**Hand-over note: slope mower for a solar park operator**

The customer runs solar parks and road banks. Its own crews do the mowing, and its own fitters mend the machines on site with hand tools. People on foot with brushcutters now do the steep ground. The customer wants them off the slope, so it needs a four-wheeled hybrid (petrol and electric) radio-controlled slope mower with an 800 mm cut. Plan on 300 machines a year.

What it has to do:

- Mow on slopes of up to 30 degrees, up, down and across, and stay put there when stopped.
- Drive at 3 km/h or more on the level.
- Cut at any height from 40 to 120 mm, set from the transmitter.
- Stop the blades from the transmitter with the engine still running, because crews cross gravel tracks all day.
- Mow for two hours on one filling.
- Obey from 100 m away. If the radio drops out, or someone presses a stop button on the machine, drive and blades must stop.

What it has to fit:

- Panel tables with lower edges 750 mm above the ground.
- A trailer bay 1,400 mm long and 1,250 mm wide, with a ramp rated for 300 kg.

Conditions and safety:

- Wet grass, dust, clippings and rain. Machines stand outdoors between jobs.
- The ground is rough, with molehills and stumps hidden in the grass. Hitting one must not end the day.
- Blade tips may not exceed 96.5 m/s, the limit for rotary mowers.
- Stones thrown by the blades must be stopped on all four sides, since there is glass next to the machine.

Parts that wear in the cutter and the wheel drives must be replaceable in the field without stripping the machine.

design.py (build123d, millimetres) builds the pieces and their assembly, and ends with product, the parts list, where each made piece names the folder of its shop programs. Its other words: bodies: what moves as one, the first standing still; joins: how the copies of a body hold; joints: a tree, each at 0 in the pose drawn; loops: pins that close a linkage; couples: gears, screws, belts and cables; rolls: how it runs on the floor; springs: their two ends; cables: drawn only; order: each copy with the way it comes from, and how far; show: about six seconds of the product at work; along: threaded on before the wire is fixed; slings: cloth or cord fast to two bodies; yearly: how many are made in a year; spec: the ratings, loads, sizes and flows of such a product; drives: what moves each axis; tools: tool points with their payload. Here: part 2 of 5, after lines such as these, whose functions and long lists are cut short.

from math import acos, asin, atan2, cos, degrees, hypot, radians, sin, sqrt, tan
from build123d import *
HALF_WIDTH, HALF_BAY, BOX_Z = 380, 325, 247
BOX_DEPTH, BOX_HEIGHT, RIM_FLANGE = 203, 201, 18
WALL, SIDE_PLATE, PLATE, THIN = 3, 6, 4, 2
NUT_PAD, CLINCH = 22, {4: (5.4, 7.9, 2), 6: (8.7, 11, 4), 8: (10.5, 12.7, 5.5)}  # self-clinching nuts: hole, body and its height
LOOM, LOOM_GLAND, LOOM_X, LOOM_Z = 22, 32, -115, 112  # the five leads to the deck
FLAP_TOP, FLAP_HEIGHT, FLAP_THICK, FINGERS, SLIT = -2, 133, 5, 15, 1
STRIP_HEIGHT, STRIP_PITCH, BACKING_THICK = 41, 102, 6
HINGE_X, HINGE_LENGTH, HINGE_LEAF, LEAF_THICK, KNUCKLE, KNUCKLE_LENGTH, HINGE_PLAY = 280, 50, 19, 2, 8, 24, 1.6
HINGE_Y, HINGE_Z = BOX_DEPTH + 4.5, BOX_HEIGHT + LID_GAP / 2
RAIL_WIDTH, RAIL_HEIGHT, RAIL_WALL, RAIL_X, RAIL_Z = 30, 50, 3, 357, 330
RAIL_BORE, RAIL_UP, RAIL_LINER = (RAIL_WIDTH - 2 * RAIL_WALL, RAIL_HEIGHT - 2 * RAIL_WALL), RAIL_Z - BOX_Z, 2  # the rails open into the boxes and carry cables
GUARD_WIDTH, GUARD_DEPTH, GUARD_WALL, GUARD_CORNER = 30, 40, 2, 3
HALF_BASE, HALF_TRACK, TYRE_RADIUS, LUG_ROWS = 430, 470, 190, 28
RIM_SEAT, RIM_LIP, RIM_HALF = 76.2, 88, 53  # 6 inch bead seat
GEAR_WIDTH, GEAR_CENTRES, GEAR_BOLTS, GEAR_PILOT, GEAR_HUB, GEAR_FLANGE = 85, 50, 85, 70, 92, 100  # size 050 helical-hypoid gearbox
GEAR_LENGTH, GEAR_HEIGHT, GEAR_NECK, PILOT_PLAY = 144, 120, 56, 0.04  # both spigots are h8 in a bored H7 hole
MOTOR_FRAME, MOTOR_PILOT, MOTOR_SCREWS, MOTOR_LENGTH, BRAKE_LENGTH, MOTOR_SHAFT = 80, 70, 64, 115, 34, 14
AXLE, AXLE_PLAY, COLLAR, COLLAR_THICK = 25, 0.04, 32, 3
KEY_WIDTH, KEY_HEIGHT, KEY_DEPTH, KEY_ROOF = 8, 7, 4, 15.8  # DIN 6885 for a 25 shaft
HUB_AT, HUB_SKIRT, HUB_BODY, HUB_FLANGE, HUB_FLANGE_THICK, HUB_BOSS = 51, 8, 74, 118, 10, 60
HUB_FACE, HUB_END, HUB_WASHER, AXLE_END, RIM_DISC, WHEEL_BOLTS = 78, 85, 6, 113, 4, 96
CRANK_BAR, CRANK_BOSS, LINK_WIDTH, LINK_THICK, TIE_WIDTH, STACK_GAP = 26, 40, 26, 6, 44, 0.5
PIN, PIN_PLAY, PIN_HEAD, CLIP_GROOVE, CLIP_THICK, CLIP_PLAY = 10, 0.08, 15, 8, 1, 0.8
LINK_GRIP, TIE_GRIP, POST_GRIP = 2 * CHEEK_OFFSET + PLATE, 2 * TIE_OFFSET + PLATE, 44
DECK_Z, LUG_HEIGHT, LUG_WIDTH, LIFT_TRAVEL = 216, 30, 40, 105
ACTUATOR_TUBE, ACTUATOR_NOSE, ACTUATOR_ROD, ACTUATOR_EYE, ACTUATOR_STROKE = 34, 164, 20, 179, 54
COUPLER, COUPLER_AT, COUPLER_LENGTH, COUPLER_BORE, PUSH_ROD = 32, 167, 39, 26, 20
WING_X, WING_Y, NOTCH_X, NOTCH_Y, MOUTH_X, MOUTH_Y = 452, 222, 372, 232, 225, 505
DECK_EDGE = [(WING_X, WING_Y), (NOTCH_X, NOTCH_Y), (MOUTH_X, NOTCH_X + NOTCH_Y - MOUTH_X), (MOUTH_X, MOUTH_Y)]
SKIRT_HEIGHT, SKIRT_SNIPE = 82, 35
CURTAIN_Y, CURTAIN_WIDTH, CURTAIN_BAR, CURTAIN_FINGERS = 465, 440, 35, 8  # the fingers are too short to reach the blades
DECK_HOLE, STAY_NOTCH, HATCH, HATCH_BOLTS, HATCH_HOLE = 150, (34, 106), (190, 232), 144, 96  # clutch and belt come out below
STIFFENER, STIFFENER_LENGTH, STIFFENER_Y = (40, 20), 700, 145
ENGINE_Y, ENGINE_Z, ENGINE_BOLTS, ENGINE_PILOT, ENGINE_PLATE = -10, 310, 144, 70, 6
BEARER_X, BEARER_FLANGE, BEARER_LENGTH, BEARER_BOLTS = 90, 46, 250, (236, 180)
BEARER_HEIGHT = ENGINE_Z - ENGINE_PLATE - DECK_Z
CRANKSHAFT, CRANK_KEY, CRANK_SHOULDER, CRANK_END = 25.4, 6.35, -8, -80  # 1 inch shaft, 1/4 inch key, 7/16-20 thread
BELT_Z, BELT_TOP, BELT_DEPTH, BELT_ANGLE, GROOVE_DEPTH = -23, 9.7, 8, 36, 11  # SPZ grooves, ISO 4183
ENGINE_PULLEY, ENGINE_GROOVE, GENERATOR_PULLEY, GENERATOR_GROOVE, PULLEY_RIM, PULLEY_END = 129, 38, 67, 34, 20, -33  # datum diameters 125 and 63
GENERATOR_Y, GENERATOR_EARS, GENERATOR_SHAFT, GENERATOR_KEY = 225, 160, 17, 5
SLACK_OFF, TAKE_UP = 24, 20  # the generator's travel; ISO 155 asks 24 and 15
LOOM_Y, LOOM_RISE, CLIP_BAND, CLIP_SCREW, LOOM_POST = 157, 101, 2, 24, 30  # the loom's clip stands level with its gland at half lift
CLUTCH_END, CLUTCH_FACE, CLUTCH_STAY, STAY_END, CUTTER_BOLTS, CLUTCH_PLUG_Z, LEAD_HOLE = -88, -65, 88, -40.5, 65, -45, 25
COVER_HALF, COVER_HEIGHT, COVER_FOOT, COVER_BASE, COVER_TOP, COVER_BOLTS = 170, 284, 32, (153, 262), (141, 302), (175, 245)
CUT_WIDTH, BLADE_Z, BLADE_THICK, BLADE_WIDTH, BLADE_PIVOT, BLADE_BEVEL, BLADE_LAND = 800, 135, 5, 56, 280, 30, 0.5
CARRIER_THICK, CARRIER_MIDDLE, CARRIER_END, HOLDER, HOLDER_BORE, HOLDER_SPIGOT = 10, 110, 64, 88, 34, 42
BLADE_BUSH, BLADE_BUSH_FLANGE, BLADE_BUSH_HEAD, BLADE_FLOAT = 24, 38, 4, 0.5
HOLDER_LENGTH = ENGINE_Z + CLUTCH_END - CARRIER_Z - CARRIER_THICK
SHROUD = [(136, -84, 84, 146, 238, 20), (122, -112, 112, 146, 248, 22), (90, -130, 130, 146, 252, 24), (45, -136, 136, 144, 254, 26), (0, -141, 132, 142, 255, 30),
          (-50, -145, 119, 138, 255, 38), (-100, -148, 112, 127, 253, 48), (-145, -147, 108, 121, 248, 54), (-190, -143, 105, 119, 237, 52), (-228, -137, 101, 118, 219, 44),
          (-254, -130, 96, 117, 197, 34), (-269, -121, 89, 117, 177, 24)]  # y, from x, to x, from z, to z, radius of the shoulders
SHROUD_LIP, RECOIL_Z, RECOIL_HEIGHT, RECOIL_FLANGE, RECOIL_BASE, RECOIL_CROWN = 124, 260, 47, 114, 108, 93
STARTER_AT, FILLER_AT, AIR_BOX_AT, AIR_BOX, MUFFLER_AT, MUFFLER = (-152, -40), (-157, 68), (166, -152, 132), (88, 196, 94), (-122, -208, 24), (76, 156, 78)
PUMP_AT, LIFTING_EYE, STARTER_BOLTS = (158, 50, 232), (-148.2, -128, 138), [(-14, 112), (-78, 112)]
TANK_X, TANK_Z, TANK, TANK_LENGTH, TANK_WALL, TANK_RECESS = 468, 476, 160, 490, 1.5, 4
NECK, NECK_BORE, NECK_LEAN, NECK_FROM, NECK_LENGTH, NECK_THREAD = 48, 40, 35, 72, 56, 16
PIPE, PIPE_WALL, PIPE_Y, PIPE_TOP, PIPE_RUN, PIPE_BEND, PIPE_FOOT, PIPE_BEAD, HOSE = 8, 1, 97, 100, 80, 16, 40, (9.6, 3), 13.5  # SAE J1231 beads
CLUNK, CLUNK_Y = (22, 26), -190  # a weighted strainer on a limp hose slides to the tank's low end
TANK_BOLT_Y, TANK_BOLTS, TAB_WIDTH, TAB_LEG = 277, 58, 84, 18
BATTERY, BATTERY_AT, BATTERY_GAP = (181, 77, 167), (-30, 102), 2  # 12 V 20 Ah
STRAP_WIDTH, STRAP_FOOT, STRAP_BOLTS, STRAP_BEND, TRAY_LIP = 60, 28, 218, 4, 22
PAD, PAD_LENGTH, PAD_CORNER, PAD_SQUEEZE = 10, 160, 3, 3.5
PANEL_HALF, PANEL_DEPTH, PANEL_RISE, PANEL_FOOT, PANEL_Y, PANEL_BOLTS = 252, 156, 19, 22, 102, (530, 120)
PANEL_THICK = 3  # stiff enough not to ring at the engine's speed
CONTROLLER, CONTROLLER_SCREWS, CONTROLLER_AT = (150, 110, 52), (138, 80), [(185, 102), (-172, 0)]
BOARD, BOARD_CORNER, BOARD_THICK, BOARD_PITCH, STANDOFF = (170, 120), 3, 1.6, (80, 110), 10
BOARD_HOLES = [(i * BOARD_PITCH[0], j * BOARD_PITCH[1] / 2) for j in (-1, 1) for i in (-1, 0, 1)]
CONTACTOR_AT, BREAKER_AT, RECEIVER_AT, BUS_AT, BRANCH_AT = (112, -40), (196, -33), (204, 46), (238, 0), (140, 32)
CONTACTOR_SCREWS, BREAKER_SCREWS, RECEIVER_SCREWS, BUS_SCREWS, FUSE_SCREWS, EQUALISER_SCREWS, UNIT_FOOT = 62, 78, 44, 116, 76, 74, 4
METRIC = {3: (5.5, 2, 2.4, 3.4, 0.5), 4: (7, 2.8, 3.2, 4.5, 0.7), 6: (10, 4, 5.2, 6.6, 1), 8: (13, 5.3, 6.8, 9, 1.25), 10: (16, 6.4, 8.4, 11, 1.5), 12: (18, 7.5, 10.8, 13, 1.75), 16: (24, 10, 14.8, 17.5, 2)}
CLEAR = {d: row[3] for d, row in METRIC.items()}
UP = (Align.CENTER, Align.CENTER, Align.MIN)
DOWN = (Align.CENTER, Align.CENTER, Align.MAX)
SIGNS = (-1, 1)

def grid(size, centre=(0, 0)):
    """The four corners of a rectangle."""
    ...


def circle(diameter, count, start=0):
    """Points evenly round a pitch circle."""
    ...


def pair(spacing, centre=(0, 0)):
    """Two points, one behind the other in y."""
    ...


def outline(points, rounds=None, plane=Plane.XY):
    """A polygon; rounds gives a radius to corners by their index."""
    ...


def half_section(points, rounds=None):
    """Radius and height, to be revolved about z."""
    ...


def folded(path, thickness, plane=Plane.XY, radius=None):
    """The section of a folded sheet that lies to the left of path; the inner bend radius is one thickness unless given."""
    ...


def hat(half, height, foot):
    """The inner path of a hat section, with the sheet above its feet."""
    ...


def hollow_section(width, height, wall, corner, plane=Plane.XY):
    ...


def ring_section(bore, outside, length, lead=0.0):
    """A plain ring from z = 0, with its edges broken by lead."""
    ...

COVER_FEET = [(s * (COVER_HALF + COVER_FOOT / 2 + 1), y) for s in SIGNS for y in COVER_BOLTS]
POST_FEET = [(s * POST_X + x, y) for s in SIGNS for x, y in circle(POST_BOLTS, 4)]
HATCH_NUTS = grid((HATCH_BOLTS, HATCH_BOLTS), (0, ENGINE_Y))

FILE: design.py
def make_deck_plate():
    with BuildPart() as deck:
        half = [*DECK_EDGE, *((-x, y) for x, y in reversed(DECK_EDGE))]
        extrude(outline([*half, *((-x, -y) for x, y in half)], {k: 3 for k in range(16)}), -PLATE)
        with BuildSketch():
            with Locations((0, ENGINE_Y)):
                Circle(DECK_HOLE / 2)
                RectangleRounded(*STAY_NOTCH, 6, align=(Align.CENTER, Align.MAX))
        extrude(amount=-PLATE, mode=Mode.SUBTRACT)
        with Locations(*HATCH_NUTS):
            Hole(CLINCH[6][0] / 2)
        with Locations(*COVER_FEET):
            Hole(CLINCH[8][0] / 2)
        with Locations(*grid(BEARER_BOLTS, (0, ENGINE_Y)), *POST_FEET):
            Hole(CLEAR[8] / 2)
    return deck.part


def make_clutch_hatch():
    """Under the deck, round the blade holder."""
    with BuildPart() as hatch:
        with BuildSketch():
            RectangleRounded(*HATCH, 20)
        extrude(amount=-WALL)
        Hole(HATCH_HOLE / 2)
        with Locations(*grid((HATCH_BOLTS, HATCH_BOLTS))):
            Hole(CLEAR[6] / 2)
    return hatch.part


def skirt(hand):
    """One corner's skirt, hanging from z = 0, sniped where it ends under a box."""
    with BuildPart() as strip:
        extrude(folded(DECK_EDGE, WALL), -SKIRT_HEIGHT)
        end, inner = DECK_EDGE[:1:-1]
        along = (Vector(inner) - Vector(end)).normalized()
        upright = Plane((*end, -SKIRT_HEIGHT), x_dir=along, z_dir=along.cross(Vector(0, 0, 1)))
        extrude(outline([(-1, -1), (SKIRT_SNIPE + 1, -1), (-1, SKIRT_SNIPE + 1)], plane=upright), 2 * WALL, both=True, mode=Mode.SUBTRACT)
        if hand < 0:
            mirror(about=Plane.YZ, mode=Mode.REPLACE)
    return strip.part


def make_right_hand_skirt():
    return skirt(1)


def make_left_hand_skirt():
    return skirt(-1)


def make_side_skirt():
    """Closes the deck between two wheels; x = 0 is the deck's edge."""
    with BuildPart() as strip:
        Box(PLATE, 2 * WING_Y - 8, SKIRT_HEIGHT, align=(Align.MAX, Align.CENTER, Align.MAX))
    return strip.part


CURTAIN_BOLTS = [(x, -CURTAIN_BAR / 2) for x in (-195, -65, 65, 195)]


def make_curtain_bar():
    """Hangs under an end of the deck and carries its curtain on z = 0."""
    with BuildPart() as bar:
        Box(CURTAIN_WIDTH, CURTAIN_BAR, BACKING_THICK, align=(Align.CENTER, Align.MAX, Align.MAX))
        with Locations(*CURTAIN_BOLTS):
            Hole(6 / 2)
    return bar.part


def make_curtain():
    with BuildPart() as curtain:
        with BuildSketch():
            with Locations((0, -1)):
                Rectangle(CURTAIN_WIDTH, SKIRT_HEIGHT - 1, align=(Align.CENTER, Align.MAX))
            with Locations(*[(CURTAIN_WIDTH * (k / CURTAIN_FINGERS - 0.5), -CURTAIN_BAR - 3) for k in range(1, CURTAIN_FINGERS)]):
                Rectangle(SLIT, SKIRT_HEIGHT, align=(Align.CENTER, Align.MAX), mode=Mode.SUBTRACT)
        extrude(amount=FLAP_THICK)
        with Locations(*CURTAIN_BOLTS):
            Hole(CLEAR[6] / 2)
    return curtain.part


def make_curtain_strip():
    with BuildPart() as strip:
        with Locations((0, -CURTAIN_BAR / 2)):
            Box(CURTAIN_WIDTH, CURTAIN_BAR - 2, WALL, align=UP)
        with Locations(*CURTAIN_BOLTS):
            Hole(CLEAR[6] / 2)
    return strip.part


def make_stiffener():
    with BuildPart() as tube:
        extrude(hollow_section(*STIFFENER, GUARD_WALL, GUARD_CORNER, Plane.YZ), STIFFENER_LENGTH / 2, both=True)
    return tube.part


def make_deck_lug():
    with BuildPart() as lug:
        with BuildSketch():
            Circle(LUG_WIDTH / 2)
            Rectangle(LUG_WIDTH, LUG_HEIGHT, align=(Align.CENTER, Align.MAX))
        extrude(amount=PLATE / 2, both=True)
        Hole(PIN / 2)
    return lug.part


def make_engine_bearer():
    """A channel along y, open toward +x."""
    with BuildPart() as bearer:
        extrude(folded([(BEARER_FLANGE, BEARER_HEIGHT), (0, BEARER_HEIGHT), (0, 0), (BEARER_FLANGE, 0)], PLATE, Plane.XZ), BEARER_LENGTH / 2, both=True)
        with Locations(*pair(BEARER_BOLTS[1], (BEARER_BOLTS[0] / 2 - BEARER_X, 0))):
            Hole(CLEAR[8] / 2)
        with Locations(Plane((0, 0, ENGINE_Z + CLUTCH_PLUG_Z - DECK_Z), z_dir=(1, 0, 0))):  # for the clutch's lead
            Hole(LEAD_HOLE / 2)
    return bearer.part


def make_bearer_rib():
    """Closes an end of the channel; its origin is on the web, halfway up."""
    half, snipe = BEARER_HEIGHT / 2 - PLATE, PLATE + 1
    with BuildPart() as rib:
        side = [(0, half - snipe), (snipe, half), (BEARER_FLANGE - PLATE, half)]
        extrude(outline([*side, *((x, -y) for x, y in reversed(side))]), PLATE / 2, both=True)
    return rib.part


def make_engine_plate():
    """It carries the generator too, which slides on both its bolts."""
    wide, half, tail, end = BEARER_X + BEARER_FLANGE, BEARER_LENGTH / 2, GENERATOR_EARS / 2 + 18, GENERATOR_Y + TAKE_UP + 34
    with BuildPart() as plate:
        side = [(wide, -half), (wide, LOOM_Y + 26), (tail, LOOM_Y + 46), (tail, end)]
        extrude(outline([*side, *((-x, y) for x, y in reversed(side))], dict.fromkeys(range(8), 10)), -ENGINE_PLATE)
        Hole(ENGINE_PILOT / 2)
        with Locations(*grid((ENGINE_BOLTS, ENGINE_BOLTS))):
            Hole(CLEAR[10] / 2)
        with Locations(*grid(BEARER_BOLTS)):
            Hole(CLEAR[8] / 2)
        with Locations((0, -CLUTCH_STAY)):
            Hole(6 / 2)
        with BuildSketch():
            for x, width in ((-GENERATOR_EARS / 2, CLEAR[8]), (0, 44), (GENERATOR_EARS / 2, CLEAR[8])):
                with Locations((x, GENERATOR_Y + (TAKE_UP - SLACK_OFF) / 2)):
                    SlotCenterToCenter(SLACK_OFF + TAKE_UP + 8, width, rotation=90)
        extrude(amount=-ENGINE_PLATE, mode=Mode.SUBTRACT)
    return plate.part


def make_loom_post():
    """Stands on the engine plate and carries the loom's clip."""
    with BuildPart() as post:
        with BuildSketch():
            with Locations((0, LOOM_RISE + CLIP_SCREW)):
                Circle(LOOM_POST / 2)
                Rectangle(LOOM_POST, LOOM_RISE + CLIP_SCREW, align=(Align.CENTER, Align.MAX))
        extrude(amount=-ENGINE_PLATE)
        with Locations((0, LOOM_RISE + CLIP_SCREW)):
            Hole(6 / 2)
    return post.part


def make_generator_cover():
    with BuildPart() as cover:
        extrude(folded(hat(COVER_HALF - THIN, COVER_HEIGHT - THIN, COVER_FOOT + THIN), THIN, Plane.XZ), -2 * COVER_TOP[1])
        front, rear = [[(COVER_BASE[k], 0), (COVER_BASE[k], 12), (COVER_TOP[k], COVER_HEIGHT - 12), (COVER_TOP[k], COVER_HEIGHT)] for k in (0, 1)]
        extrude(outline([*rear, *reversed(front)], plane=Plane.YZ), 2 * COVER_HALF, both=True, mode=Mode.INTERSECT)
        with Locations(*COVER_FEET):
            Hole(CLEAR[8] / 2, 2 * THIN)
    return cover.part


def pulley(outside, angle, bore, key, roof, hub):
    """One vee groove."""
    r, top, half = outside / 2, BELT_Z + PULLEY_RIM / 2, BELT_TOP / 2
    root = half - GROOVE_DEPTH * tan(radians(angle / 2))
    with BuildPart() as wheel:
        revolve(half_section([(bore / 2 + 0.5, PULLEY_END), (r - 0.5, PULLEY_END), (r, PULLEY_END + 0.5), (r, BELT_Z - half), (r - GROOVE_DEPTH, BELT_Z - root), (r - GROOVE_DEPTH, BELT_Z + root),
                              (r, BELT_Z + half), (r, top - 0.5), (r - 0.5, top), (hub / 2, top), (hub / 2, CRANK_SHOULDER - 0.5), (hub / 2 - 0.5, CRANK_SHOULDER), (bore / 2 + 0.5, CRANK_SHOULDER),
                              (bore / 2, CRANK_SHOULDER - 0.5), (bore / 2, PULLEY_END + 0.5)]), Axis.Z)
        Box(roof, key, -4 * PULLEY_END, align=(Align.MIN, Align.CENTER, Align.CENTER), mode=Mode.SUBTRACT)
    return wheel.part


CRANK_KEY_ROOF, GENERATOR_KEY_ROOF = 15.6, 10.8


def make_engine_pulley():
    return pulley(ENGINE_PULLEY, ENGINE_GROOVE, CRANKSHAFT, CRANK_KEY, CRANK_KEY_ROOF, 44)


def make_generator_pulley():
    return pulley(GENERATOR_PULLEY, GENERATOR_GROOVE, GENERATOR_SHAFT, GENERATOR_KEY, GENERATOR_KEY_ROOF, 32)


def make_blade_holder():
    """z = 0 bears on the carrier; a spigot below and a recess above centre it."""
    r, bore, spigot = HOLDER / 2, HOLDER_BORE / 2, (HOLDER_SPIGOT - 0.2) / 2
    with BuildPart() as holder:
        revolve(half_section([(bore, -6), (spigot - 1, -6), (spigot, -5), (spigot, 0), (r - 1, 0), (r, 1), (r, HOLDER_LENGTH - 1), (r - 1, HOLDER_LENGTH), (HOLDER_SPIGOT / 2 + 0.5, HOLDER_LENGTH),
                              (HOLDER_SPIGOT / 2, HOLDER_LENGTH - 0.5), (HOLDER_SPIGOT / 2, HOLDER_LENGTH - 20), (bore, HOLDER_LENGTH - 20)]), Axis.Z)
        with Locations(*circle(CUTTER_BOLTS, 4, 45)):
            Hole(CLEAR[10] / 2)
    return holder.part


def make_blade_carrier():
    with BuildPart() as carrier:
        with BuildSketch():
            SlotCenterToCenter(2 * BLADE_PIVOT, CARRIER_END)
            side = [(BLADE_PIVOT / 2, CARRIER_END / 2), (0, CARRIER_MIDDLE / 2), (-BLADE_PIVOT / 2, CARRIER_END / 2)]
            add(outline([*side, *((-x, -y) for x, y in side)], {1: 100, 4: 100}))
        extrude(amount=CARRIER_THICK)
        Hole(HOLDER_SPIGOT / 2)
        with Locations(*circle(CUTTER_BOLTS, 4, 45)):
            Hole(CLEAR[10] / 2)
        with Locations(*circle(2 * BLADE_PIVOT, 2)):
            Hole(12 / 2)
    return carrier.part


BLADE_TIP = round(sqrt((CUT_WIDTH / 2) ** 2 - (BLADE_WIDTH / 2) ** 2) - BLADE_PIVOT)


def blade_blank():
    with BuildPart() as blank:
        with BuildSketch():
            Circle(BLADE_WIDTH / 2)
            Rectangle(BLADE_TIP, BLADE_WIDTH, align=(Align.MIN, Align.CENTER))
        extrude(amount=BLADE_THICK)
        Hole((BLADE_BUSH + 0.3) / 2)
    return blank.part


def make_blade():
    """It turns clockwise from above, so the edge at -y cuts."""
    with BuildPart() as blade:
        add(blade_blank())
        split(bisect_by=Plane((0, -BLADE_WIDTH / 2, BLADE_LAND), z_dir=(0, sin(radians(BLADE_BEVEL)), -cos(radians(BLADE_BEVEL)))))
    return blade.part


def make_blade_bush():
    """Countersunk for ISO 10642 M12."""
    top, flange, journal, bore, sink = BLADE_THICK + BLADE_FLOAT, BLADE_BUSH_FLANGE / 2, BLADE_BUSH / 2, CLEAR[12] / 2, 13.5
    with BuildPart() as bush:
        revolve(half_section([(sink, -BLADE_BUSH_HEAD), (flange - 2, -BLADE_BUSH_HEAD), (flange, 2 - BLADE_BUSH_HEAD), (flange, 0), (journal, 0), (journal, top - 0.4), (journal - 0.4, top), (bore, top),
                              (bore, sink - bore - BLADE_BUSH_HEAD)]), Axis.Z)
    return bush.part


# ---------------------------------------------------------------- tank


def make_tank_shell():
    with BuildPart() as shell:
        with BuildSketch(Plane.XZ):
            Circle(TANK / 2)
            Circle(TANK / 2 - TANK_WALL, mode=Mode.SUBTRACT)
        extrude(amount=TANK_LENGTH / 2, both=True)
        Cylinder((NECK + 0.3) / 2, TANK, rotation=(0, NECK_LEAN, 0), align=UP, mode=Mode.SUBTRACT)
        with Locations((0, PIPE_Y, 0)):
            Cylinder((PIPE + 0.2) / 2, TANK, align=UP, mode=Mode.SUBTRACT)
    return shell.part


def make_tank_end():
    with BuildPart() as end:
        Cylinder(TANK / 2 - TANK_WALL - 0.1, THIN, align=DOWN)
    return end.part


TAB_REACH = TANK_BOLT_Y - TANK_LENGTH / 2 + TANK_RECESS


def make_tank_tab():
    with BuildPart() as tab:
        extrude(folded([(TAB_REACH + 15, 0), (0, 0), (0, -TAB_LEG)], WALL, Plane.YZ), TAB_WIDTH / 2, both=True)
        with Locations(*[(s * TANK_BOLTS / 2, TAB_REACH) for s in SIGNS]):
            Hole(CLEAR[8] / 2)
    return tab.part


def make_filler_neck():
    """Threaded M48 x 2 for the cap."""
    r, bore = NECK / 2, NECK_BORE / 2
    with BuildPart() as neck:
        revolve(half_section([(bore, 0), (r - 0.5, 0), (r, 0.5), (r, NECK_LENGTH - 1.5), (r - 1.5, NECK_LENGTH), (bore + 0.5, NECK_LENGTH), (bore, NECK_LENGTH - 0.5)]), Axis.Z)
    return neck.part


def plain_pipe(spare=0.0):
    """With so much more at each end."""
    with BuildPart() as pipe:
        with BuildLine(Plane.XZ) as path:
            FilletPolyline((0, PIPE_FOOT - spare), (0, PIPE_TOP), (-PIPE_RUN - spare, PIPE_TOP), radius=PIPE_BEND)
        with BuildSketch(Plane.XY.offset(PIPE_FOOT - spare)):
            Circle(PIPE / 2)
            Circle(PIPE / 2 - PIPE_WALL, mode=Mode.SUBTRACT)
        sweep(path=path.line)
    return pipe.part


def make_pickup_pipe():
    """Beaded for its hoses once it is in the shell."""
    with BuildPart() as pipe:
        add(plain_pipe())
        with BuildSketch(Plane.XY.offset(PIPE_FOOT), Plane((-PIPE_RUN, 0, PIPE_TOP), z_dir=(1, 0, 0))):
            Circle(PIPE_BEAD[0] / 2)
            Circle(PIPE / 2 - PIPE_WALL, mode=Mode.SUBTRACT)
        extrude(amount=PIPE_BEAD[1])
    return pipe.part


def make_pickup_strainer():
    """With its hose tail along z."""
    r, length = CLUNK[0] / 2, CLUNK[1]
    with BuildPart() as strainer:
        revolve(half_section([(0, -length / 2), (r, -length / 2), (r, length / 2 - 10), (PIPE / 2, length / 2 - 10), (PIPE / 2, length / 2), (0, length / 2)], {1: 4, 2: 4}), Axis.Z)
    return strainer.part


# ---------------------------------------------------------------- carriers of the electrics

STRAP_HOLES = [(s * STRAP_BOLTS / 2, 0) for s in SIGNS]
STRAP_HALF, STRAP_RISE = (BATTERY[0] + BATTERY_GAP) / 2, BATTERY[2] + PAD - PAD_SQUEEZE
PANEL_NUTS = [*grid(CONTROLLER_SCREWS, CONTROLLER_AT[1]), *pair(CONTACTOR_SCREWS, CONTACTOR_AT), *pair(BREAKER_SCREWS, BREAKER_AT), *pair(RECEIVER_SCREWS, RECEIVER_AT),
              *pair(BUS_SCREWS, BUS_AT), *pair(FUSE_SCREWS, BRANCH_AT)]


def make_battery_tray():
    half = BATTERY[1] + BATTERY_GAP + THIN
    with BuildPart() as tray:
        extrude(folded([(-half, TRAY_LIP), (-half, 0), (half, 0), (half, TRAY_LIP)], THIN, Plane.YZ), BATTERY[0] / 2 + STRAP_FOOT + 2, both=True)
        with Locations(*STRAP_HOLES):
            Hole(CLEAR[6] / 2)
    return tray.part


def make_battery_strap():
    with BuildPart() as strap:
        extrude(folded(hat(STRAP_HALF, STRAP_RISE, STRAP_FOOT), WALL, Plane.XZ, STRAP_BEND), STRAP_WIDTH / 2, both=True)
        with Locations(*STRAP_HOLES):
            Hole(CLEAR[6] / 2, 2 * WALL)
    return strap.part


def make_battery_pad():
    with BuildPart() as pad:
        with BuildSketch():
            RectangleRounded(PAD_LENGTH, STRAP_WIDTH, PAD_CORNER)
        extrude(amount=PAD)
    return pad.part


def make_electrical_plate():
    with BuildPart() as plate:
        extrude(folded(hat(PANEL_HALF - PANEL_THICK, PANEL_RISE - PANEL_THICK, PANEL_FOOT + PANEL_THICK), PANEL_THICK, Plane.XZ), PANEL_DEPTH / 2, both=True)
        for points, hole in ((grid(PANEL_BOLTS), CLEAR[6]), (PANEL_NUTS, CLINCH[4][0]), (BOARD_HOLES, 4.2)):
            with Locations(*points):
                Hole(hole / 2)
    return plate.part


def make_control_board():
    with BuildPart() as board:
        with BuildSketch():
            RectangleRounded(*BOARD, BOARD_CORNER)
        extrude(amount=BOARD_THICK)
        with Locations(*BOARD_HOLES):
            Hole(3.2 / 2)
    return board.part


# ---------------------------------------------------------------- standard parts


def hexagon(flats, height, bore=0.0):
    """A hexagon from z = 0 with its corners chamfered."""
    corner, ease = flats / sqrt(3), flats * 0.06
    with BuildPart() as block:
        with BuildSketch():
            RegularPolygon(flats / 2, 6, major_radius=False)
        extrude(amount=height)
        revolve(half_section([(bore / 2, 0), (flats / 2 - 0.1, 0), (corner + 0.1, ease), (corner + 0.1, height - ease), (flats / 2 - 0.1, height), (bore / 2, height)]), Axis.Z, mode=Mode.INTERSECT)
    return block.part


def shank(d, length):
    return half_section([(0, 0), (d / 2, 0), (d / 2, 0.5 - length), (d / 2 - 0.5, -length), (0, -length)])


def bolt(d, length, flats=None, head=None):
    with BuildPart() as screw:
        add(hexagon(flats or METRIC[d][0], head or METRIC[d][1]))
        revolve(shank(d, length), Axis.Z)
    return screw.part


def cap_screw(d, length):
    head, key = {4: (7, 3), 6: (10, 5), 8: (13, 6), 10: (16, 8)}[d]
    with BuildPart() as screw:
        Cylinder(head / 2, d, align=UP)
        revolve(shank(d, length), Axis.Z)
        with BuildSketch(Plane.XY.offset(d)):
            RegularPolygon(key / 2, 6, major_radius=False)
        extrude(amount=-0.55 * d, mode=Mode.SUBTRACT)
    return screw.part


def pan_screw(length):
    with BuildPart() as screw:
        revolve(half_section([(0, 0), (2.8, 0), (2.8, 1.1), (1.6, 2.4), (0, 2.4)]), Axis.Z)
        revolve(shank(3, length), Axis.Z)
        with Locations((0, 0, 2.4), Location((0, 0, 2.4), (0, 0, 90))):
            Box(3, 0.7, 2.6, mode=Mode.SUBTRACT)
    return screw.part


def make_blade_screw():
    with BuildPart() as screw:
        revolve(half_section([(0, 0), (13.44, 0), (6, -7.44), (6, -34), (5, -35), (0, -35)]), Axis.Z)
        with BuildSketch():
            RegularPolygon(4, 6, major_radius=False)
        extrude(amount=-4.3, mode=Mode.SUBTRACT)
    return screw.part


def make_generator_bolt():
    """Its square neck rides in the slot, so the nut is turned from above alone."""
    with BuildPart() as screw:
        revolve(half_section([(0, 0), (10, 0), (10, 1), (6, 3.6), (0, 4.5)]), Axis.Z)
        Box(8.4, 8.4, 4.5, align=DOWN)
        revolve(shank(8, 35), Axis.Z)
    return screw.part


def lock_nut(d):
    flats, _, height, _, _ = METRIC[d]
    with BuildPart() as nut:
        add(hexagon(flats, height, d))
        revolve(half_section([(d / 2, height), (flats * 0.47, height), (flats * 0.4, height + 0.3 * d), (d / 2, height + 0.3 * d)]), Axis.Z)
    return nut.part


def ring(bore, outside, length, lead=0.0):
    with BuildPart() as washer:
        revolve(ring_section(bore, outside, length, lead), Axis.Z)
    return washer.part


def clinch_nut(d):
    hole, body, height = CLINCH[d]
    with BuildPart() as nut:
        revolve(half_section([(d / 2, -0.9), (hole / 2, -0.9), (hole / 2, 0), (body / 2, 0), (body / 2, height), (d / 2, height)]), Axis.Z)
    return nut.part


def open_ring(bore, outside, thickness, mouth):
    """E-clip or circlip, open toward +x."""
    with BuildPart() as clip:
        revolve(ring_section(bore, outside, thickness), Axis.Z)
        Box(outside, mouth, 4 * thickness, align=(Align.MIN, Align.CENTER, Align.CENTER), mode=Mode.SUBTRACT)
    return clip.part


def parallel_key(width, height, length):
    """Along z, standing on x = 0."""
    with BuildPart() as key:
        with BuildSketch(Plane.YZ):
            SlotOverall(length, width, rotation=90)
        extrude(amount=height)
    return key.part


def make_cable_gland():
    with BuildPart() as gland:
        add(hexagon(15, 3.5))
        revolve(half_section([(0, -8), (6, -8), (6, 5.5), (8.35, 5.5), (8.35, 16), (6, 22), (0, 22)], {4: 4}), Axis.Z)
        Hole(3)
    return gland.part


def make_loom_gland():
    r = LOOM_GLAND / 2
    with BuildPart() as gland:
        add(hexagon(36, 5))
        revolve(half_section([(0, -11), (r, -11), (r, 8), (19, 8), (19, 20), (14, 26), (0, 26)], {4: 4}), Axis.Z)
        Hole(LOOM / 2 + 0.3)
    return gland.part


def make_loom_clip():
    """The loom runs along x, and the tab lies on z = 0."""
    r = LOOM / 2 + CLIP_BAND
    with BuildPart() as clip:
        with BuildSketch(Plane.YZ):
            with Locations((0, r)):
                Circle(r)
            Rectangle(CLIP_SCREW + 8, CLIP_BAND, align=Align.MIN)
            with Locations((0, r)):
                Circle(LOOM / 2, mode=Mode.SUBTRACT)
        extrude(amount=8, both=True)
        with Locations((0, CLIP_SCREW)):
            Hole(CLEAR[6] / 2)
    return clip.part


def make_grommet():
    """A quick-fit grommet: its cone is pushed through, and springs out behind the web."""
    r = LEAD_HOLE / 2
    with BuildPart() as bush:
        revolve(half_section([(r - 5, -4), (r - 2, -4), (r + 1.2, 0), (r, 0), (r, PLATE), (r + 3, PLATE), (r + 3, PLATE + 2.5), (r - 5, PLATE + 2.5)], {7: 1}), Axis.Z)
    return bush.part


def make_loom_grommet():
    """A flanged sleeve, pushed through the bay wall into the rail; its ribs grip the tube."""
    width, height = RAIL_BORE
    with BuildPart() as sleeve:
        with BuildSketch():
            RectangleRounded(RAIL_WIDTH - 1, RAIL_HEIGHT - 1, 4)
        extrude(amount=2)
        with BuildSketch():
            RectangleRounded(width, height, 2)
        extrude(amount=-14)
        with BuildSketch():
            RectangleRounded(width - 2 * RAIL_LINER, height - 2 * RAIL_LINER, 2)
        extrude(amount=14, both=True, mode=Mode.SUBTRACT)
    return sleeve.part


# ---------------------------------------------------------------- wheel

CARCASS = [(RIM_LIP, RIM_HALF), (100, 60), (120, 64), (141, 63), (160, 57), (172, 44), (177, 24), (179, 0)]
CHEVRON = [(-33, 8), (0, 2), (33, 8), (33, -1), (9, -12), (-9, -12), (-33, -1)]
SLANT_BLOCK = [(4, 2), (37, 11), (37, -3), (4, -13)]
SHOULDER_BLOCK, SHOULDER_FROM = (16, 16), (36, 40)


def tread_row(split_centre):
    """One row of lugs, standing on +x: a chevron or two slanted blocks, and a block on each shoulder. Each has a shallow pocket."""
    face = Plane((TYRE_RADIUS, 0, 0), x_dir=(0, 0, -1), z_dir=(1, 0, 0))
    start, (wide, long) = SHOULDER_FROM[split_centre], SHOULDER_BLOCK
    with BuildPart() as row:
        if not split_centre:
            extrude(outline(CHEVRON, plane=face), -20)
        for s in SIGNS:
            if split_centre:
                extrude(outline([(s * u, v) for u, v in SLANT_BLOCK], plane=face), -20)
            pocket = [(10, -1), (31, 5), (31, 0), (10, -7)] if split_centre else [(6, -1), (26, 3), (9, -7), (6, -7)]
            extrude(outline([(s * u, v) for u, v in pocket], plane=face), -3.5, mode=Mode.SUBTRACT)
            block = [(165, start), (TYRE_RADIUS - 3, start), (TYRE_RADIUS - 10, start + wide), (168, start + wide + 1), (156, 56)]
            extrude(outline([(r, s * z) for r, z in block], plane=Plane.XZ.offset(-3)), long / 2, both=True)
            with Locations((TYRE_RADIUS - 6, 3, s * (start + wide / 2 - 1))):
                Box(7, long / 2, wide / 3, mode=Mode.SUBTRACT)
    return row.part


def make_tyre():
    with BuildPart() as tyre:
        with BuildSketch(Plane.XZ):
            with BuildLine():
                Spline(*CARCASS, *((r, -z) for r, z in CARCASS[-2::-1]))
                inner = [(RIM_LIP, RIM_HALF - 11), (104, 53), (128, 56), (154, 51), (167, 34), (171, 0)]
                Spline(*inner, *((r, -z) for r, z in inner[-2::-1]))
                for s in SIGNS:
                    Polyline((RIM_LIP, s * RIM_HALF), (RIM_SEAT, s * RIM_HALF), (RIM_SEAT, s * (RIM_HALF - 11)), (RIM_LIP, s * (RIM_HALF - 11)))
            make_face()
            with Locations((141, 62.5), (141, -62.5)):  # kerb ribs
                Circle(1.8)
        revolve(axis=Axis.Z)
        rows = [tread_row(False), tread_row(True)]
        add([Rot(0, 0, 360 * (k + 0.25) / LUG_ROWS) * rows[k % 2] for k in range(LUG_ROWS)])
    return tyre.part


def make_rim():
    disc, well = HUB_FACE + HALF_WIDTH - HALF_TRACK, 70
    outer = [(well, 24), (RIM_SEAT, 32), (RIM_SEAT, RIM_HALF), (RIM_LIP, RIM_HALF), (RIM_LIP, RIM_HALF + 5), (RIM_LIP - 4, RIM_HALF + 3), (RIM_SEAT - 2.5, RIM_HALF + 3), (RIM_SEAT - 2.5, 33), (well - 2.5, 25)]
    with BuildPart() as rim:
        web = [(well - 2.5, disc + RIM_DISC + 6), (well - 8, disc + RIM_DISC), (HUB_BOSS / 2, disc + RIM_DISC), (HUB_BOSS / 2, disc), (well - 2.5, disc)]
        revolve(half_section([*outer, *web, *((r, -z) for r, z in reversed(outer))], {6: 5, 16: 5}), Axis.Z)
        with Locations(*circle(WHEEL_BOLTS, 3)):
            Hole(CLEAR[10] / 2)
        with Locations(Rot(0, 0, 180) * Pos(well - 2.5, 0, 16) * Rot(0, -30, 0)):  # valve
            Cylinder(4, 34, align=UP)
    return rim.part


# ---------------------------------------------------------------- wheel drive


def make_gearbox_case():
    """The axle runs along x; the input shaft, with its helical stage, stands upright beside it."""
    with BuildPart() as case:
        with BuildSketch(Plane.YZ):
            with Locations(((GEAR_LENGTH - GEAR_HEIGHT) / 2, 0)):
                RectangleRounded(GEAR_LENGTH, GEAR_HEIGHT, 3)
        extrude(amount=GEAR_WIDTH / 2, both=True)
        for s in SIGNS:
            with BuildSketch(Plane.YZ.offset(s * GEAR_WIDTH / 2)):
                with Locations((66, 0)):
                    with GridLocations(0, 24, 1, 4):
                        RectangleRounded(22, 18, 3)
            extrude(amount=-s * 8, mode=Mode.SUBTRACT)
        Cylinder((GEAR_PILOT - PILOT_PLAY) / 2, GEAR_WIDTH + 5, rotation=(0, 90, 0))
        with Locations((0, GEAR_CENTRES, GEAR_FLANGE)):
            Cylinder(GEAR_NECK / 2, GEAR_FLANGE - GEAR_HEIGHT / 2, align=DOWN)
            Box(MOTOR_FRAME, MOTOR_FRAME, 10, align=DOWN)
            Hole((MOTOR_PILOT + 0.1) / 2, 3)
            with Locations(*grid((MOTOR_SCREWS, MOTOR_SCREWS))):
                Hole(6 / 2, 10)
        revolve(half_section([(0, -128.1), (10.1, -128.1), (10.1, -35.1), (14.1, -35.1), (14.1, -9.9), (12.1, -9.9), (12.1, 0), (0, 0)]).moved(Pos(0, GEAR_CENTRES, GEAR_FLANGE)), Axis((0, GEAR_CENTRES, 0), (0, 0, 1)), mode=Mode.SUBTRACT)
        Cylinder(20.05, GEAR_HUB, rotation=(0, 90, 0), mode=Mode.SUBTRACT)
        Cylinder(40.5, 26, rotation=(0, 90, 0), mode=Mode.SUBTRACT)
        for s in SIGNS:
            with BuildSketch(Plane.YZ.offset(s * GEAR_WIDTH / 2)):
                with Locations(*circle(GEAR_BOLTS, 4, 45)):
                    Circle(8 / 2)
            extrude(amount=-s * 20, mode=Mode.SUBTRACT)
    return case.part


def make_gearbox_output():
    """The hollow shaft with its crown wheel."""
    with BuildPart() as wheel:
        Cylinder(20, GEAR_HUB)
        Cylinder(39.5, 25)
        Hole(AXLE / 2)
        Box(KEY_ROOF, KEY_WIDTH, GEAR_HUB, align=(Align.MIN, Align.CENTER, Align.CENTER), mode=Mode.SUBTRACT)
    return wheel.part


def make_gearbox_input():
    """z = 0 is the gearbox's motor flange; its hollow end takes the motor's keyed shaft."""
    with BuildPart() as shaft:
        revolve(half_section([(0, -128), (10, -128), (10, -35), (14, -35), (14, -10), (12, -10), (12, -4), (MOTOR_SHAFT / 2, -4), (MOTOR_SHAFT / 2, -30), (0, -30)]), Axis.Z)
        Box(9.3, 5, 30, align=(Align.MIN, Align.CENTER, Align.MAX), mode=Mode.SUBTRACT)
    return shaft.part


def make_motor_stator():
    with BuildPart() as stator:
        with BuildSketch():
            RectangleRounded(MOTOR_FRAME, MOTOR_FRAME, 4)
        extrude(amount=10)
        Cylinder(MOTOR_PILOT / 2, 2.5, align=DOWN)
        Cylinder(MOTOR_FRAME / 2 - 1, MOTOR_LENGTH, align=UP)
        with BuildSketch(Plane.XY.offset(20)):
            with PolarLocations(MOTOR_FRAME / 2 - 1, 20, 9):
                Rectangle(6, 4)
        extrude(amount=MOTOR_LENGTH - 50, mode=Mode.SUBTRACT)
        with Locations((0, 4 - MOTOR_FRAME / 2, MOTOR_LENGTH - 14)):  # plug socket
            Box(34, 12, 20)
        with Locations(*grid((MOTOR_SCREWS, MOTOR_SCREWS))):
            Hole(CLEAR[6] / 2)
        revolve(half_section([(0, -3), (7.55, -3), (7.55, 14.9), (20.5, 14.9), (20.5, 100.1), (7.55, 100.1), (7.55, MOTOR_LENGTH), (0, MOTOR_LENGTH)]), Axis.Z, mode=Mode.SUBTRACT)
    return stator.part


def make_motor_rotor():
    with BuildPart() as rotor:
        revolve(half_section([(0, -30), (MOTOR_SHAFT / 2, -30), (MOTOR_SHAFT / 2, -3), (7.5, -3), (7.5, 15), (20, 15), (20, 100), (7.5, 100), (7.5, MOTOR_LENGTH + 12), (28, MOTOR_LENGTH + 12),
                              (28, MOTOR_LENGTH + 17), (0, MOTOR_LENGTH + 17)]), Axis.Z)
        with Locations((0, 0, -7)):
            Box(9, 5, 20, align=(Align.MIN, Align.CENTER, Align.MAX))
    return rotor.part


def make_motor_brake():
    with BuildPart() as brake:
        revolve(half_section([(9, 0), (36, 0), (36, BRAKE_LENGTH), (0, BRAKE_LENGTH), (0, 17.3), (29, 17.3), (29, 11.7), (9, 11.7)], {2: 5}), Axis.Z)
    return brake.part


# ---------------------------------------------------------------- lift actuator; z runs from its rear pin along its rod, y is up


def make_actuator_case():
    with BuildPart() as case:
        with BuildSketch(Plane.XY.offset(12)):
            with Locations((0, 19)):
                SlotOverall(78, 40, rotation=90)
        extrude(amount=24)
        with BuildSketch(Plane.XY.offset(27)):  # seam of the gear cover
            with Locations((0, 19)):
                SlotOverall(80, 42, rotation=90)
                SlotOverall(76, 38, rotation=90, mode=Mode.SUBTRACT)
        extrude(amount=1.5, mode=Mode.SUBTRACT)
        with BuildSketch(Plane.XY.offset(36)):
            RectangleRounded(ACTUATOR_TUBE - 2, ACTUATOR_TUBE, 6)
            with Locations((-ACTUATOR_TUBE / 2 + 1, 0), (ACTUATOR_TUBE / 2 - 1, 0)):
                Rectangle(2, 8, mode=Mode.SUBTRACT)
        extrude(amount=ACTUATOR_NOSE - 46)
        with Locations((0, 38, 36)):
            Cylinder(19, 76, align=UP)
            Cylinder(7, 78, align=UP)
        with BuildSketch(Plane.XY.offset(42), Plane.XY.offset(105)):  # seams of the motor's end caps
            with Locations((0, 38)):
                Circle(20)
                Circle(18.2, mode=Mode.SUBTRACT)
        extrude(amount=1.2, mode=Mode.SUBTRACT)
        with BuildSketch(Plane.YZ):
            Circle(9)
            Rectangle(18, 12, align=(Align.CENTER, Align.MIN))
            Circle(PIN / 2, mode=Mode.SUBTRACT)
        extrude(amount=TIE_GRIP / 2 - PLATE - STACK_GAP, both=True)
        with Locations((0, 0, 49.9)):
            Cylinder(12.1, ACTUATOR_STROKE + 15.2, align=UP, mode=Mode.SUBTRACT)
            Cylinder(ACTUATOR_ROD / 2 + 0.05, ACTUATOR_NOSE, align=UP, mode=Mode.SUBTRACT)
    return case.part


def make_actuator_wiper():
    with BuildPart() as cap:
        with BuildSketch():
            RectangleRounded(ACTUATOR_TUBE, ACTUATOR_TUBE + 2, 7)
        extrude(amount=-10)
        Hole(ACTUATOR_ROD / 2 + 0.05)
    return cap.part

def make_actuator_rod():
    end = COUPLER_AT + COUPLER_BORE - 1
    with BuildPart() as rod:
        revolve(half_section([(0, 50), (12, 50), (12, 65), (ACTUATOR_ROD / 2, 65), (ACTUATOR_ROD / 2, end - 1), (ACTUATOR_ROD / 2 - 1, end), (0, end)]), Axis.Z)
        with Locations(Plane((0, 0, ACTUATOR_EYE), z_dir=(1, 0, 0))):
            Hole(6.2 / 2)
    return rod.part


# ---------------------------------------------------------------- engine, clutch and generator

CASE_TOP = 116


def make_engine_block():
    with BuildPart() as block:
        revolve(half_section([(0, -5), (ENGINE_PILOT / 2 - 0.2, -5), (ENGINE_PILOT / 2 - 0.2, 0), (118, 0), (124, 44), (128, 44), (128, 54), (112, 54), (108, CASE_TOP), (0, CASE_TOP)]), Axis.Z)
        with Locations((10, -165, 70)):  # barrel with its fins, head and rocker cover
            Box(80, 140, 70)
            with GridLocations(0, 12, 1, 10):
                Box(122, 4, 92)
            with Locations((0, -84, -2)):
                Box(116, 30, 86)
            with Locations((0, -108, -2)):
                Box(92, 18, 70)
            with Locations(*[Plane((x, -117, z), z_dir=(0, -1, 0)) for x, z in grid((76, 54), (0, -2))]):
                Cylinder(5, 5, align=UP)
        with Locations((AIR_BOX_AT[0] - 55, -190, 70)):  # inlet and carburettor
            Box(130, 27, 30)
            with Locations((55, 0, -28)):
                Cylinder(24, AIR_BOX_AT[2] - 42, align=UP)
        with Locations((-66, MUFFLER_AT[1] - 40, 64)):  # exhaust stub
            Cylinder(14, 2 * (-66 - MUFFLER_AT[0] - MUFFLER[0] / 2), rotation=(0, 90, 0))
        with Locations((*STARTER_AT, 44)):  # starter motor with its solenoid
            Cylinder(33, 78, align=UP)
            with Locations((0, 0, 36)):
                Cylinder(35, 8, align=UP)
            with Locations((30, 0, 54)):
                Box(60, 70, 18, align=UP)
            with Locations((-14, 44, 60)):
                Cylinder(17, 44, rotation=(90, 0, 0))
        with Locations(*[Plane((STARTER_AT[0], y, z), z_dir=(-1, 0, 0)) for y, z in STARTER_BOLTS]):
            Box(18, 18, 24, align=UP)
            Cylinder(6, 31, align=UP)
        with Locations((FILLER_AT[0] + 22, FILLER_AT[1], 46)):
            Box(76, 32, 20, align=UP)
        with Locations((PUMP_AT[0], PUMP_AT[1], 100)):  # fuel pump on its stay
            with Locations((-32, 0, 0)):
                Box(72, 24, 8, align=UP)
            Box(8, 24, PUMP_AT[2] - 110, align=UP)
        with Locations(PUMP_AT):
            Cylinder(17, 22, rotation=(0, 90, 0))
            Cylinder(PIPE / 2, 34, rotation=(0, 90, 0), align=UP)
        revolve(half_section([(0, -5), (17.55, -5), (17.55, 39.9), (70, 39.9), (70, 100.1), (17.55, 100.1), (17.55, CASE_TOP), (0, CASE_TOP)]), Axis.Z, mode=Mode.SUBTRACT)
        with Locations(*grid((ENGINE_BOLTS, ENGINE_BOLTS))):
            Cylinder(10 / 2, 24, align=UP, mode=Mode.SUBTRACT)
    return block.part


CRANK_KEY_AT, CRANK_KEY_LENGTH, CRANK_KEY_SEAT = -43, 63, 9.1


def make_crankshaft():
    """With its webs, flywheel and starter cup."""
    r = CRANKSHAFT / 2 - 0.02
    with BuildPart() as crank:
        revolve(half_section([(0, CRANK_END + 36), (5.555, CRANK_END + 36), (5.555, CRANK_END), (r, CRANK_END), (r, CRANK_SHOULDER), (17.5, CRANK_SHOULDER), (17.5, 40), (66, 40), (66, 100), (17.5, 100),
                              (17.5, 152), (96, 152), (96, 240), (40, 240), (40, RECOIL_Z + 2), (0, RECOIL_Z + 2)]), Axis.Z)
        with BuildSketch(Plane((CRANK_KEY_SEAT, 0, CRANK_KEY_AT), x_dir=(0, 0, 1), z_dir=(1, 0, 0))):
            SlotOverall(CRANK_KEY_LENGTH, CRANK_KEY)
        extrude(amount=CRANK_KEY, mode=Mode.SUBTRACT)
    return crank.part


def make_engine_shroud():
    with BuildPart() as shroud:
        loft([outline([(x0, z0), (x1, z0), (x1, z1), (x0, z1)], {2: r, 3: r}, Plane.XZ.offset(-y)) for y, x0, x1, z0, z1, r in SHROUD])
        with Locations((0, 0, RECOIL_Z)):
            Cone(RECOIL_FLANGE + 7, RECOIL_FLANGE + 2, 16, align=DOWN)
        with Locations((0, 0, CASE_TOP)):
            Cylinder(110, 50, align=UP)
        with Locations((*STARTER_AT, 122)):  # blister over the starter's pinion
            Cylinder(34, 4, align=UP)
        blister = half_section([(0, 0), (50, 0), (50, 42), (27, 88), (0, 92)], {2: 25, 3: 16})
        revolve(blister.moved(Pos(STARTER_AT[0] + 10, STARTER_AT[1], 126)), Axis((STARTER_AT[0] + 10, STARTER_AT[1], 0), (0, 0, 1)))
        with BuildSketch(Plane.XY.offset(SHROUD_LIP)):  # lip along the nose
            add(outline([*((x0 - 2, y) for y, x0, *_ in SHROUD[7:]), *((x1 + 2, y) for y, _, x1, *_ in SHROUD[:6:-1])]))
        extrude(amount=4)
        with Locations(Pos(-20, -205, 229) * Rot(22, 0, 0)):  # raised panel on the nose
            Box(110, 70, 10)
        with Locations(*[Pos(x, -138, 247) * Rot(7, 0, 0) for x in (-82, 42)]):  # two ribs run to it from the starter's seat
            Cylinder(6, 90, rotation=(90, 0, 0))
        with Locations(Plane((SHROUD[2][1] + 6, SHROUD[2][0], 158), z_dir=(-1, 0, 0))):  # screw
            Cylinder(6, 11, align=UP)
        with Locations((0, 0, 100)):
            Cylinder(100, RECOIL_Z, align=UP, mode=Mode.SUBTRACT)
    return shroud.part


def make_lifting_eye():
    """With its bolt, which is at the origin."""
    with BuildPart() as eye:
        with BuildSketch():
            with Locations((-3, 13)):
                SlotCenterToCenter(28, 23, rotation=102)
            with Locations((-6, 27)):
                Circle(7, mode=Mode.SUBTRACT)
        extrude(amount=3)
        add(hexagon(13, 9))
    return eye.part


GRIP_SEAT = Rot(0, 0, 8) * Pos(0, 103, 33) * Rot(-62, 0, 0) * Rot(0, 0, -15)


def recoil_dome(inset):
    """The cover's drawn form, scalloped for its six screws."""
    top = RECOIL_HEIGHT - inset
    with BuildPart() as dome:
        revolve(half_section([(0, 0), (RECOIL_BASE - inset, 0), (RECOIL_CROWN + 3 - inset, top - 2), (45, top), (0, top)], {2: 8 - inset}), Axis.Z)
        with PolarLocations(RECOIL_BASE, 6, 30):
            Hole(10 + inset, 2 * RECOIL_HEIGHT)
    return dome.part


def make_recoil_cover():
    hollow = recoil_dome(2)
    with BuildPart() as cover:
        add(recoil_dome(0))
        Cylinder(RECOIL_FLANGE, 3, align=UP)
        add(hollow, mode=Mode.SUBTRACT)
        with BuildSketch(Plane.XY.offset(RECOIL_HEIGHT)):
            with PolarLocations(68, 24):
                SlotOverall(34, 6, rotation=20)
        extrude(amount=-8, mode=Mode.SUBTRACT)
        with Locations(*[Rot(0, 0, 60 * k + 5.4 * j) * Pos(RECOIL_BASE - 6, 0, 22) for k in range(6) for j in range(-3, 4)]):
            Box(22, 5, 27, mode=Mode.SUBTRACT)
        with BuildSketch(Plane.XY.offset(3)):
            with PolarLocations(RECOIL_BASE - 1, 6, 30):
                RegularPolygon(5, 6, major_radius=False)
        extrude(amount=5)
        with Locations(GRIP_SEAT):  # the rope's eyelet
            Cylinder(7, 8, align=DOWN)
    return cover.part


def make_rope_reel():
    """The reel inside the recoil cover."""
    with BuildPart() as reel:
        with Locations((0, 0, RECOIL_HEIGHT - 2)):
            Cylinder(40, 10, align=DOWN)
            with Locations((0, 0, -8)):
                Cylinder(86, 32, align=DOWN)
    return reel.part


def make_starter_grip():
    """Its stem runs along z."""
    with BuildPart() as grip:
        Cone(7, 9, 28, align=UP)
        with Locations((0, 0, 26)):
            Box(74, 20, 22, align=UP)
        fillet(grip.edges().filter_by(GeomType.LINE).filter_by(lambda e: e.center().Z > 25.9), 4)
    return grip.part


def make_air_box():
    with BuildPart() as box:
        with BuildSketch():
            RectangleRounded(*AIR_BOX[:2], 24)
        extrude(amount=AIR_BOX[2])
        fillet(box.edges().group_by(Axis.Z)[-1], 12)
        with BuildSketch(Plane.XY.offset(AIR_BOX[2])):
            with Locations(*pair(100, (-4, 0))):
                Circle(8)
        extrude(amount=6)
        with BuildSketch(Plane.XY.offset(AIR_BOX[2] + 6)):  # wing knobs
            with Locations(*pair(100, (-4, 0))):
                Circle(19)
                with PolarLocations(21, 6):
                    Circle(5, mode=Mode.SUBTRACT)
        extrude(amount=9)
    return box.part


def make_muffler():
    """With its wire guard."""
    w, l, h = MUFFLER
    with BuildPart() as muffler:
        Box(w, l, h, align=UP)
        fillet(muffler.edges(), 16)
        for z in (10, h / 2, h - 10, h + 6):
            with BuildSketch(Plane.XY.offset(z)):
                with Locations((-12, 0)):
                    RectangleRounded(w, l + 24, 14)
                    RectangleRounded(w - 6, l + 18, 11, mode=Mode.SUBTRACT)
            extrude(amount=3)
        with Locations(*[(-w / 2 - 10.5, y, 8) for y in (-50, 0, 50)]):
            Cylinder(2, h + 3, align=UP)
        with Locations((-12, 0, h + 7.5)):
            with GridLocations(14, 0, 4, 1):
                Cylinder(1.2, l + 21, rotation=(90, 0, 0))
            with Locations(*[(0, y, 2) for y in (-50, -40)]):
                Cylinder(1.4, w - 3, rotation=(0, 90, 0))
        with Locations(*[(-w / 2, y, h / 2 + 1.5) for y in (-50, 50)]):
            Cylinder(1.2, 21, rotation=(0, 90, 0))
    return muffler.part


def make_oil_filler():
    with BuildPart() as tube:
        Cylinder(13, 142, align=UP)
    return tube.part


def knob(diameter, height, lobes, flute):
    with BuildPart() as cap:
        Cylinder(diameter / 2, height, align=UP)
        fillet(cap.edges().sort_by(Axis.Z)[-1], height / 6)
        with PolarLocations(diameter / 2 + flute / 3, lobes, 180 / lobes):
            Hole(flute)
    return cap.part


def make_fuel_cap():
    with BuildPart() as cap:
        add(knob(68, 28, 6, 8))
        Cylinder(NECK / 2, NECK_THREAD, align=UP, mode=Mode.SUBTRACT)
        with Locations((0, 0, 28)):
            Hole(20, 4)
            with Locations((0, 0, -4)):
                Cylinder(8, 5, align=UP)  # vent
    return cap.part


def make_clutch_field():
    """The coil, with the rubber-bushed stay that keeps it from turning."""
    with BuildPart() as field:
        revolve(half_section([(20.05, -36.1), (65, -36.1), (65, -59.9), (20.05, -59.9)]), Axis.Z)
        with Locations((-66, 0, CLUTCH_PLUG_Z)):  # keyed socket
            Box(16, 18, 14)
        with Locations((0, -CLUTCH_STAY + 14, STAY_END)):
            Box(24, 36, 4, align=UP)
        with Locations((0, -CLUTCH_STAY, STAY_END)):
            Cylinder(9, -STAY_END - ENGINE_PLATE, align=UP)
            Hole(CLEAR[6] / 2)
    return field.part


CLUTCH_SLEEVE = [(18, -74), (22, -74), (22, -82), (18, -82)]  # the output's bearing


def make_clutch_rotor():
    """Keyed to the crankshaft."""
    bore = CRANKSHAFT / 2
    with BuildPart() as rotor:
        revolve(half_section([(bore, PULLEY_END), (24, PULLEY_END), (24, -36), (20, -36), (20, -60), (70, -60), (70, CLUTCH_FACE), (18, CLUTCH_FACE), *CLUTCH_SLEEVE, (18, CLUTCH_END - 4), (bore, CLUTCH_END - 4)]), Axis.Z)
        Box(CRANK_KEY_ROOF, CRANK_KEY, -2 * CRANK_END, align=(Align.MIN, Align.CENTER, Align.CENTER), mode=Mode.SUBTRACT)
    return rotor.part


def make_clutch_armature():
    """With the output flange. The coil draws it against the rotor; let go, its springs set it on the brake shoe."""
    spigot, bearing = (HOLDER_SPIGOT - 0.1) / 2, [(r + 0.05, z) for r, z in CLUTCH_SLEEVE]
    with BuildPart() as armature:
        revolve(half_section([(18.05, CLUTCH_FACE), *bearing, (18.05, CLUTCH_END - 3.5), (spigot, CLUTCH_END - 3.5), (spigot, CLUTCH_END), (48, CLUTCH_END), (48, -74), (70, -74), (70, CLUTCH_FACE)]), Axis.Z)
        with Locations(*circle(CUTTER_BOLTS, 4, 45)):
            Hole(10 / 2)
    return armature.part


GENERATOR_HEIGHT, GENERATOR_EAR, GENERATOR_KEY_SEAT, GENERATOR_STUDS = 125, 16, 5.5, [(-14, -10), (-34, -22)]


def make_generator_case():
    with BuildPart() as case:
        revolve(half_section([(8.55, 0), (52, 0), (63, 16), (63, 96), (56, 104), (56, GENERATOR_HEIGHT), (0, GENERATOR_HEIGHT), (0, 90.1), (45, 90.1), (45, 19.9), (8.55, 19.9)]), Axis.Z)
        with BuildSketch():
            SlotCenterToCenter(GENERATOR_EARS, 26)
            Circle(20, mode=Mode.SUBTRACT)
        extrude(amount=GENERATOR_EAR)
        with PolarLocations(63, 16, 11.25):  # cooling slots
            with Locations((0, 0, 34), (0, 0, 78)):
                Box(8, 9, 22, mode=Mode.SUBTRACT)
        with Locations(*circle(GENERATOR_EARS, 2)):
            Hole(CLEAR[8] / 2)
        with Locations(*[(x, y, GENERATOR_HEIGHT) for x, y in GENERATOR_STUDS]):  # earth and B+
            Cylinder(4, STUD_HEIGHT, align=UP)
    return case.part


def make_generator_rotor():
    r = GENERATOR_SHAFT / 2 - 0.02
    with BuildPart() as rotor:
        revolve(half_section([(0, -52), (6, -52), (6, PULLEY_END + 1), (r, PULLEY_END + 1), (r, CRANK_SHOULDER), (12, CRANK_SHOULDER), (12, -1), (8.5, -1), (8.5, 20), (44, 20), (44, 90), (0, 90)]), Axis.Z)
        with BuildSketch(Plane((GENERATOR_KEY_SEAT, 0, -20), x_dir=(0, 0, 1), z_dir=(1, 0, 0))):
            SlotOverall(18, GENERATOR_KEY)
        extrude(amount=GENERATOR_KEY, mode=Mode.SUBTRACT)
    return rotor.part


def belt_line(inset):
    """The loop round both pulleys, inset from their rims."""
    big, small = ENGINE_PULLEY / 2 - inset, GENERATOR_PULLEY / 2 - inset
    lean = asin((big - small) / GENERATOR_Y)
    touch = [[(s * r * cos(lean), y + r * sin(lean)) for r, y in ((big, 0), (small, GENERATOR_Y))] for s in SIGNS]
    with BuildLine() as line:
        Line(*touch[1])
        ThreePointArc(touch[1][1], (0, GENERATOR_Y + small), touch[0][1])
        Line(*touch[0][::-1])
        ThreePointArc(touch[0][0], (0, -big), touch[1][0])
    return line.wire()


def make_belt():
    inner = BELT_TOP / 2 - BELT_DEPTH * tan(radians(BELT_ANGLE / 2))
    with BuildPart() as belt:
        section = outline([(0, -BELT_TOP / 2), (0, BELT_TOP / 2), (BELT_DEPTH, inner), (BELT_DEPTH, -inner)], plane=Plane((0, -ENGINE_PULLEY / 2, 0), x_dir=(0, 1, 0), z_dir=(1, 0, 0)))
        sweep(section, belt_line(0))
    return belt.part


# ---------------------------------------------------------------- lid fittings


def hinge_leaf(moving):
    """The pin lies along x; the fixed leaf hangs down and the moving one stands up."""
    up, off, outer = (1 if moving else -1), BOX_DEPTH - HINGE_Y, (HINGE_LENGTH - KNUCKLE_LENGTH - HINGE_PLAY) / 2
    knuckles = [(0, KNUCKLE_LENGTH)] if moving else [(s * (HINGE_LENGTH - outer) / 2, outer) for s in SIGNS]
    with BuildPart() as leaf:
        with Locations((0, off + LEAF_THICK / 2, up * (HINGE_LEAF + 4.5) / 2)):
            Box(HINGE_LENGTH, LEAF_THICK, HINGE_LEAF - 4.5)
        with BuildSketch(Plane.XZ):  # notches for the welds
            with Locations((0, up * HINGE_LEAF)):
                with GridLocations(12, 0, 4, 1):
                    Circle(3)
        extrude(amount=KNUCKLE, mode=Mode.SUBTRACT)
        for x, length in knuckles:
            with Locations((x, 0, 0)):
                Cylinder(KNUCKLE / 2, length, rotation=(0, 90, 0))
                with Locations((0, off + LEAF_THICK / 2, up * 2.5)):
                    Box(length, LEAF_THICK, 5)
        Cylinder(2.1 if moving else 2, HINGE_LENGTH, rotation=(0, 90, 0), mode=Mode.SUBTRACT)
    return leaf.part


def make_hinge_pin():
    with BuildPart() as pin:
        Cylinder(2, HINGE_LENGTH, rotation=(0, 90, 0))
    return pin.part
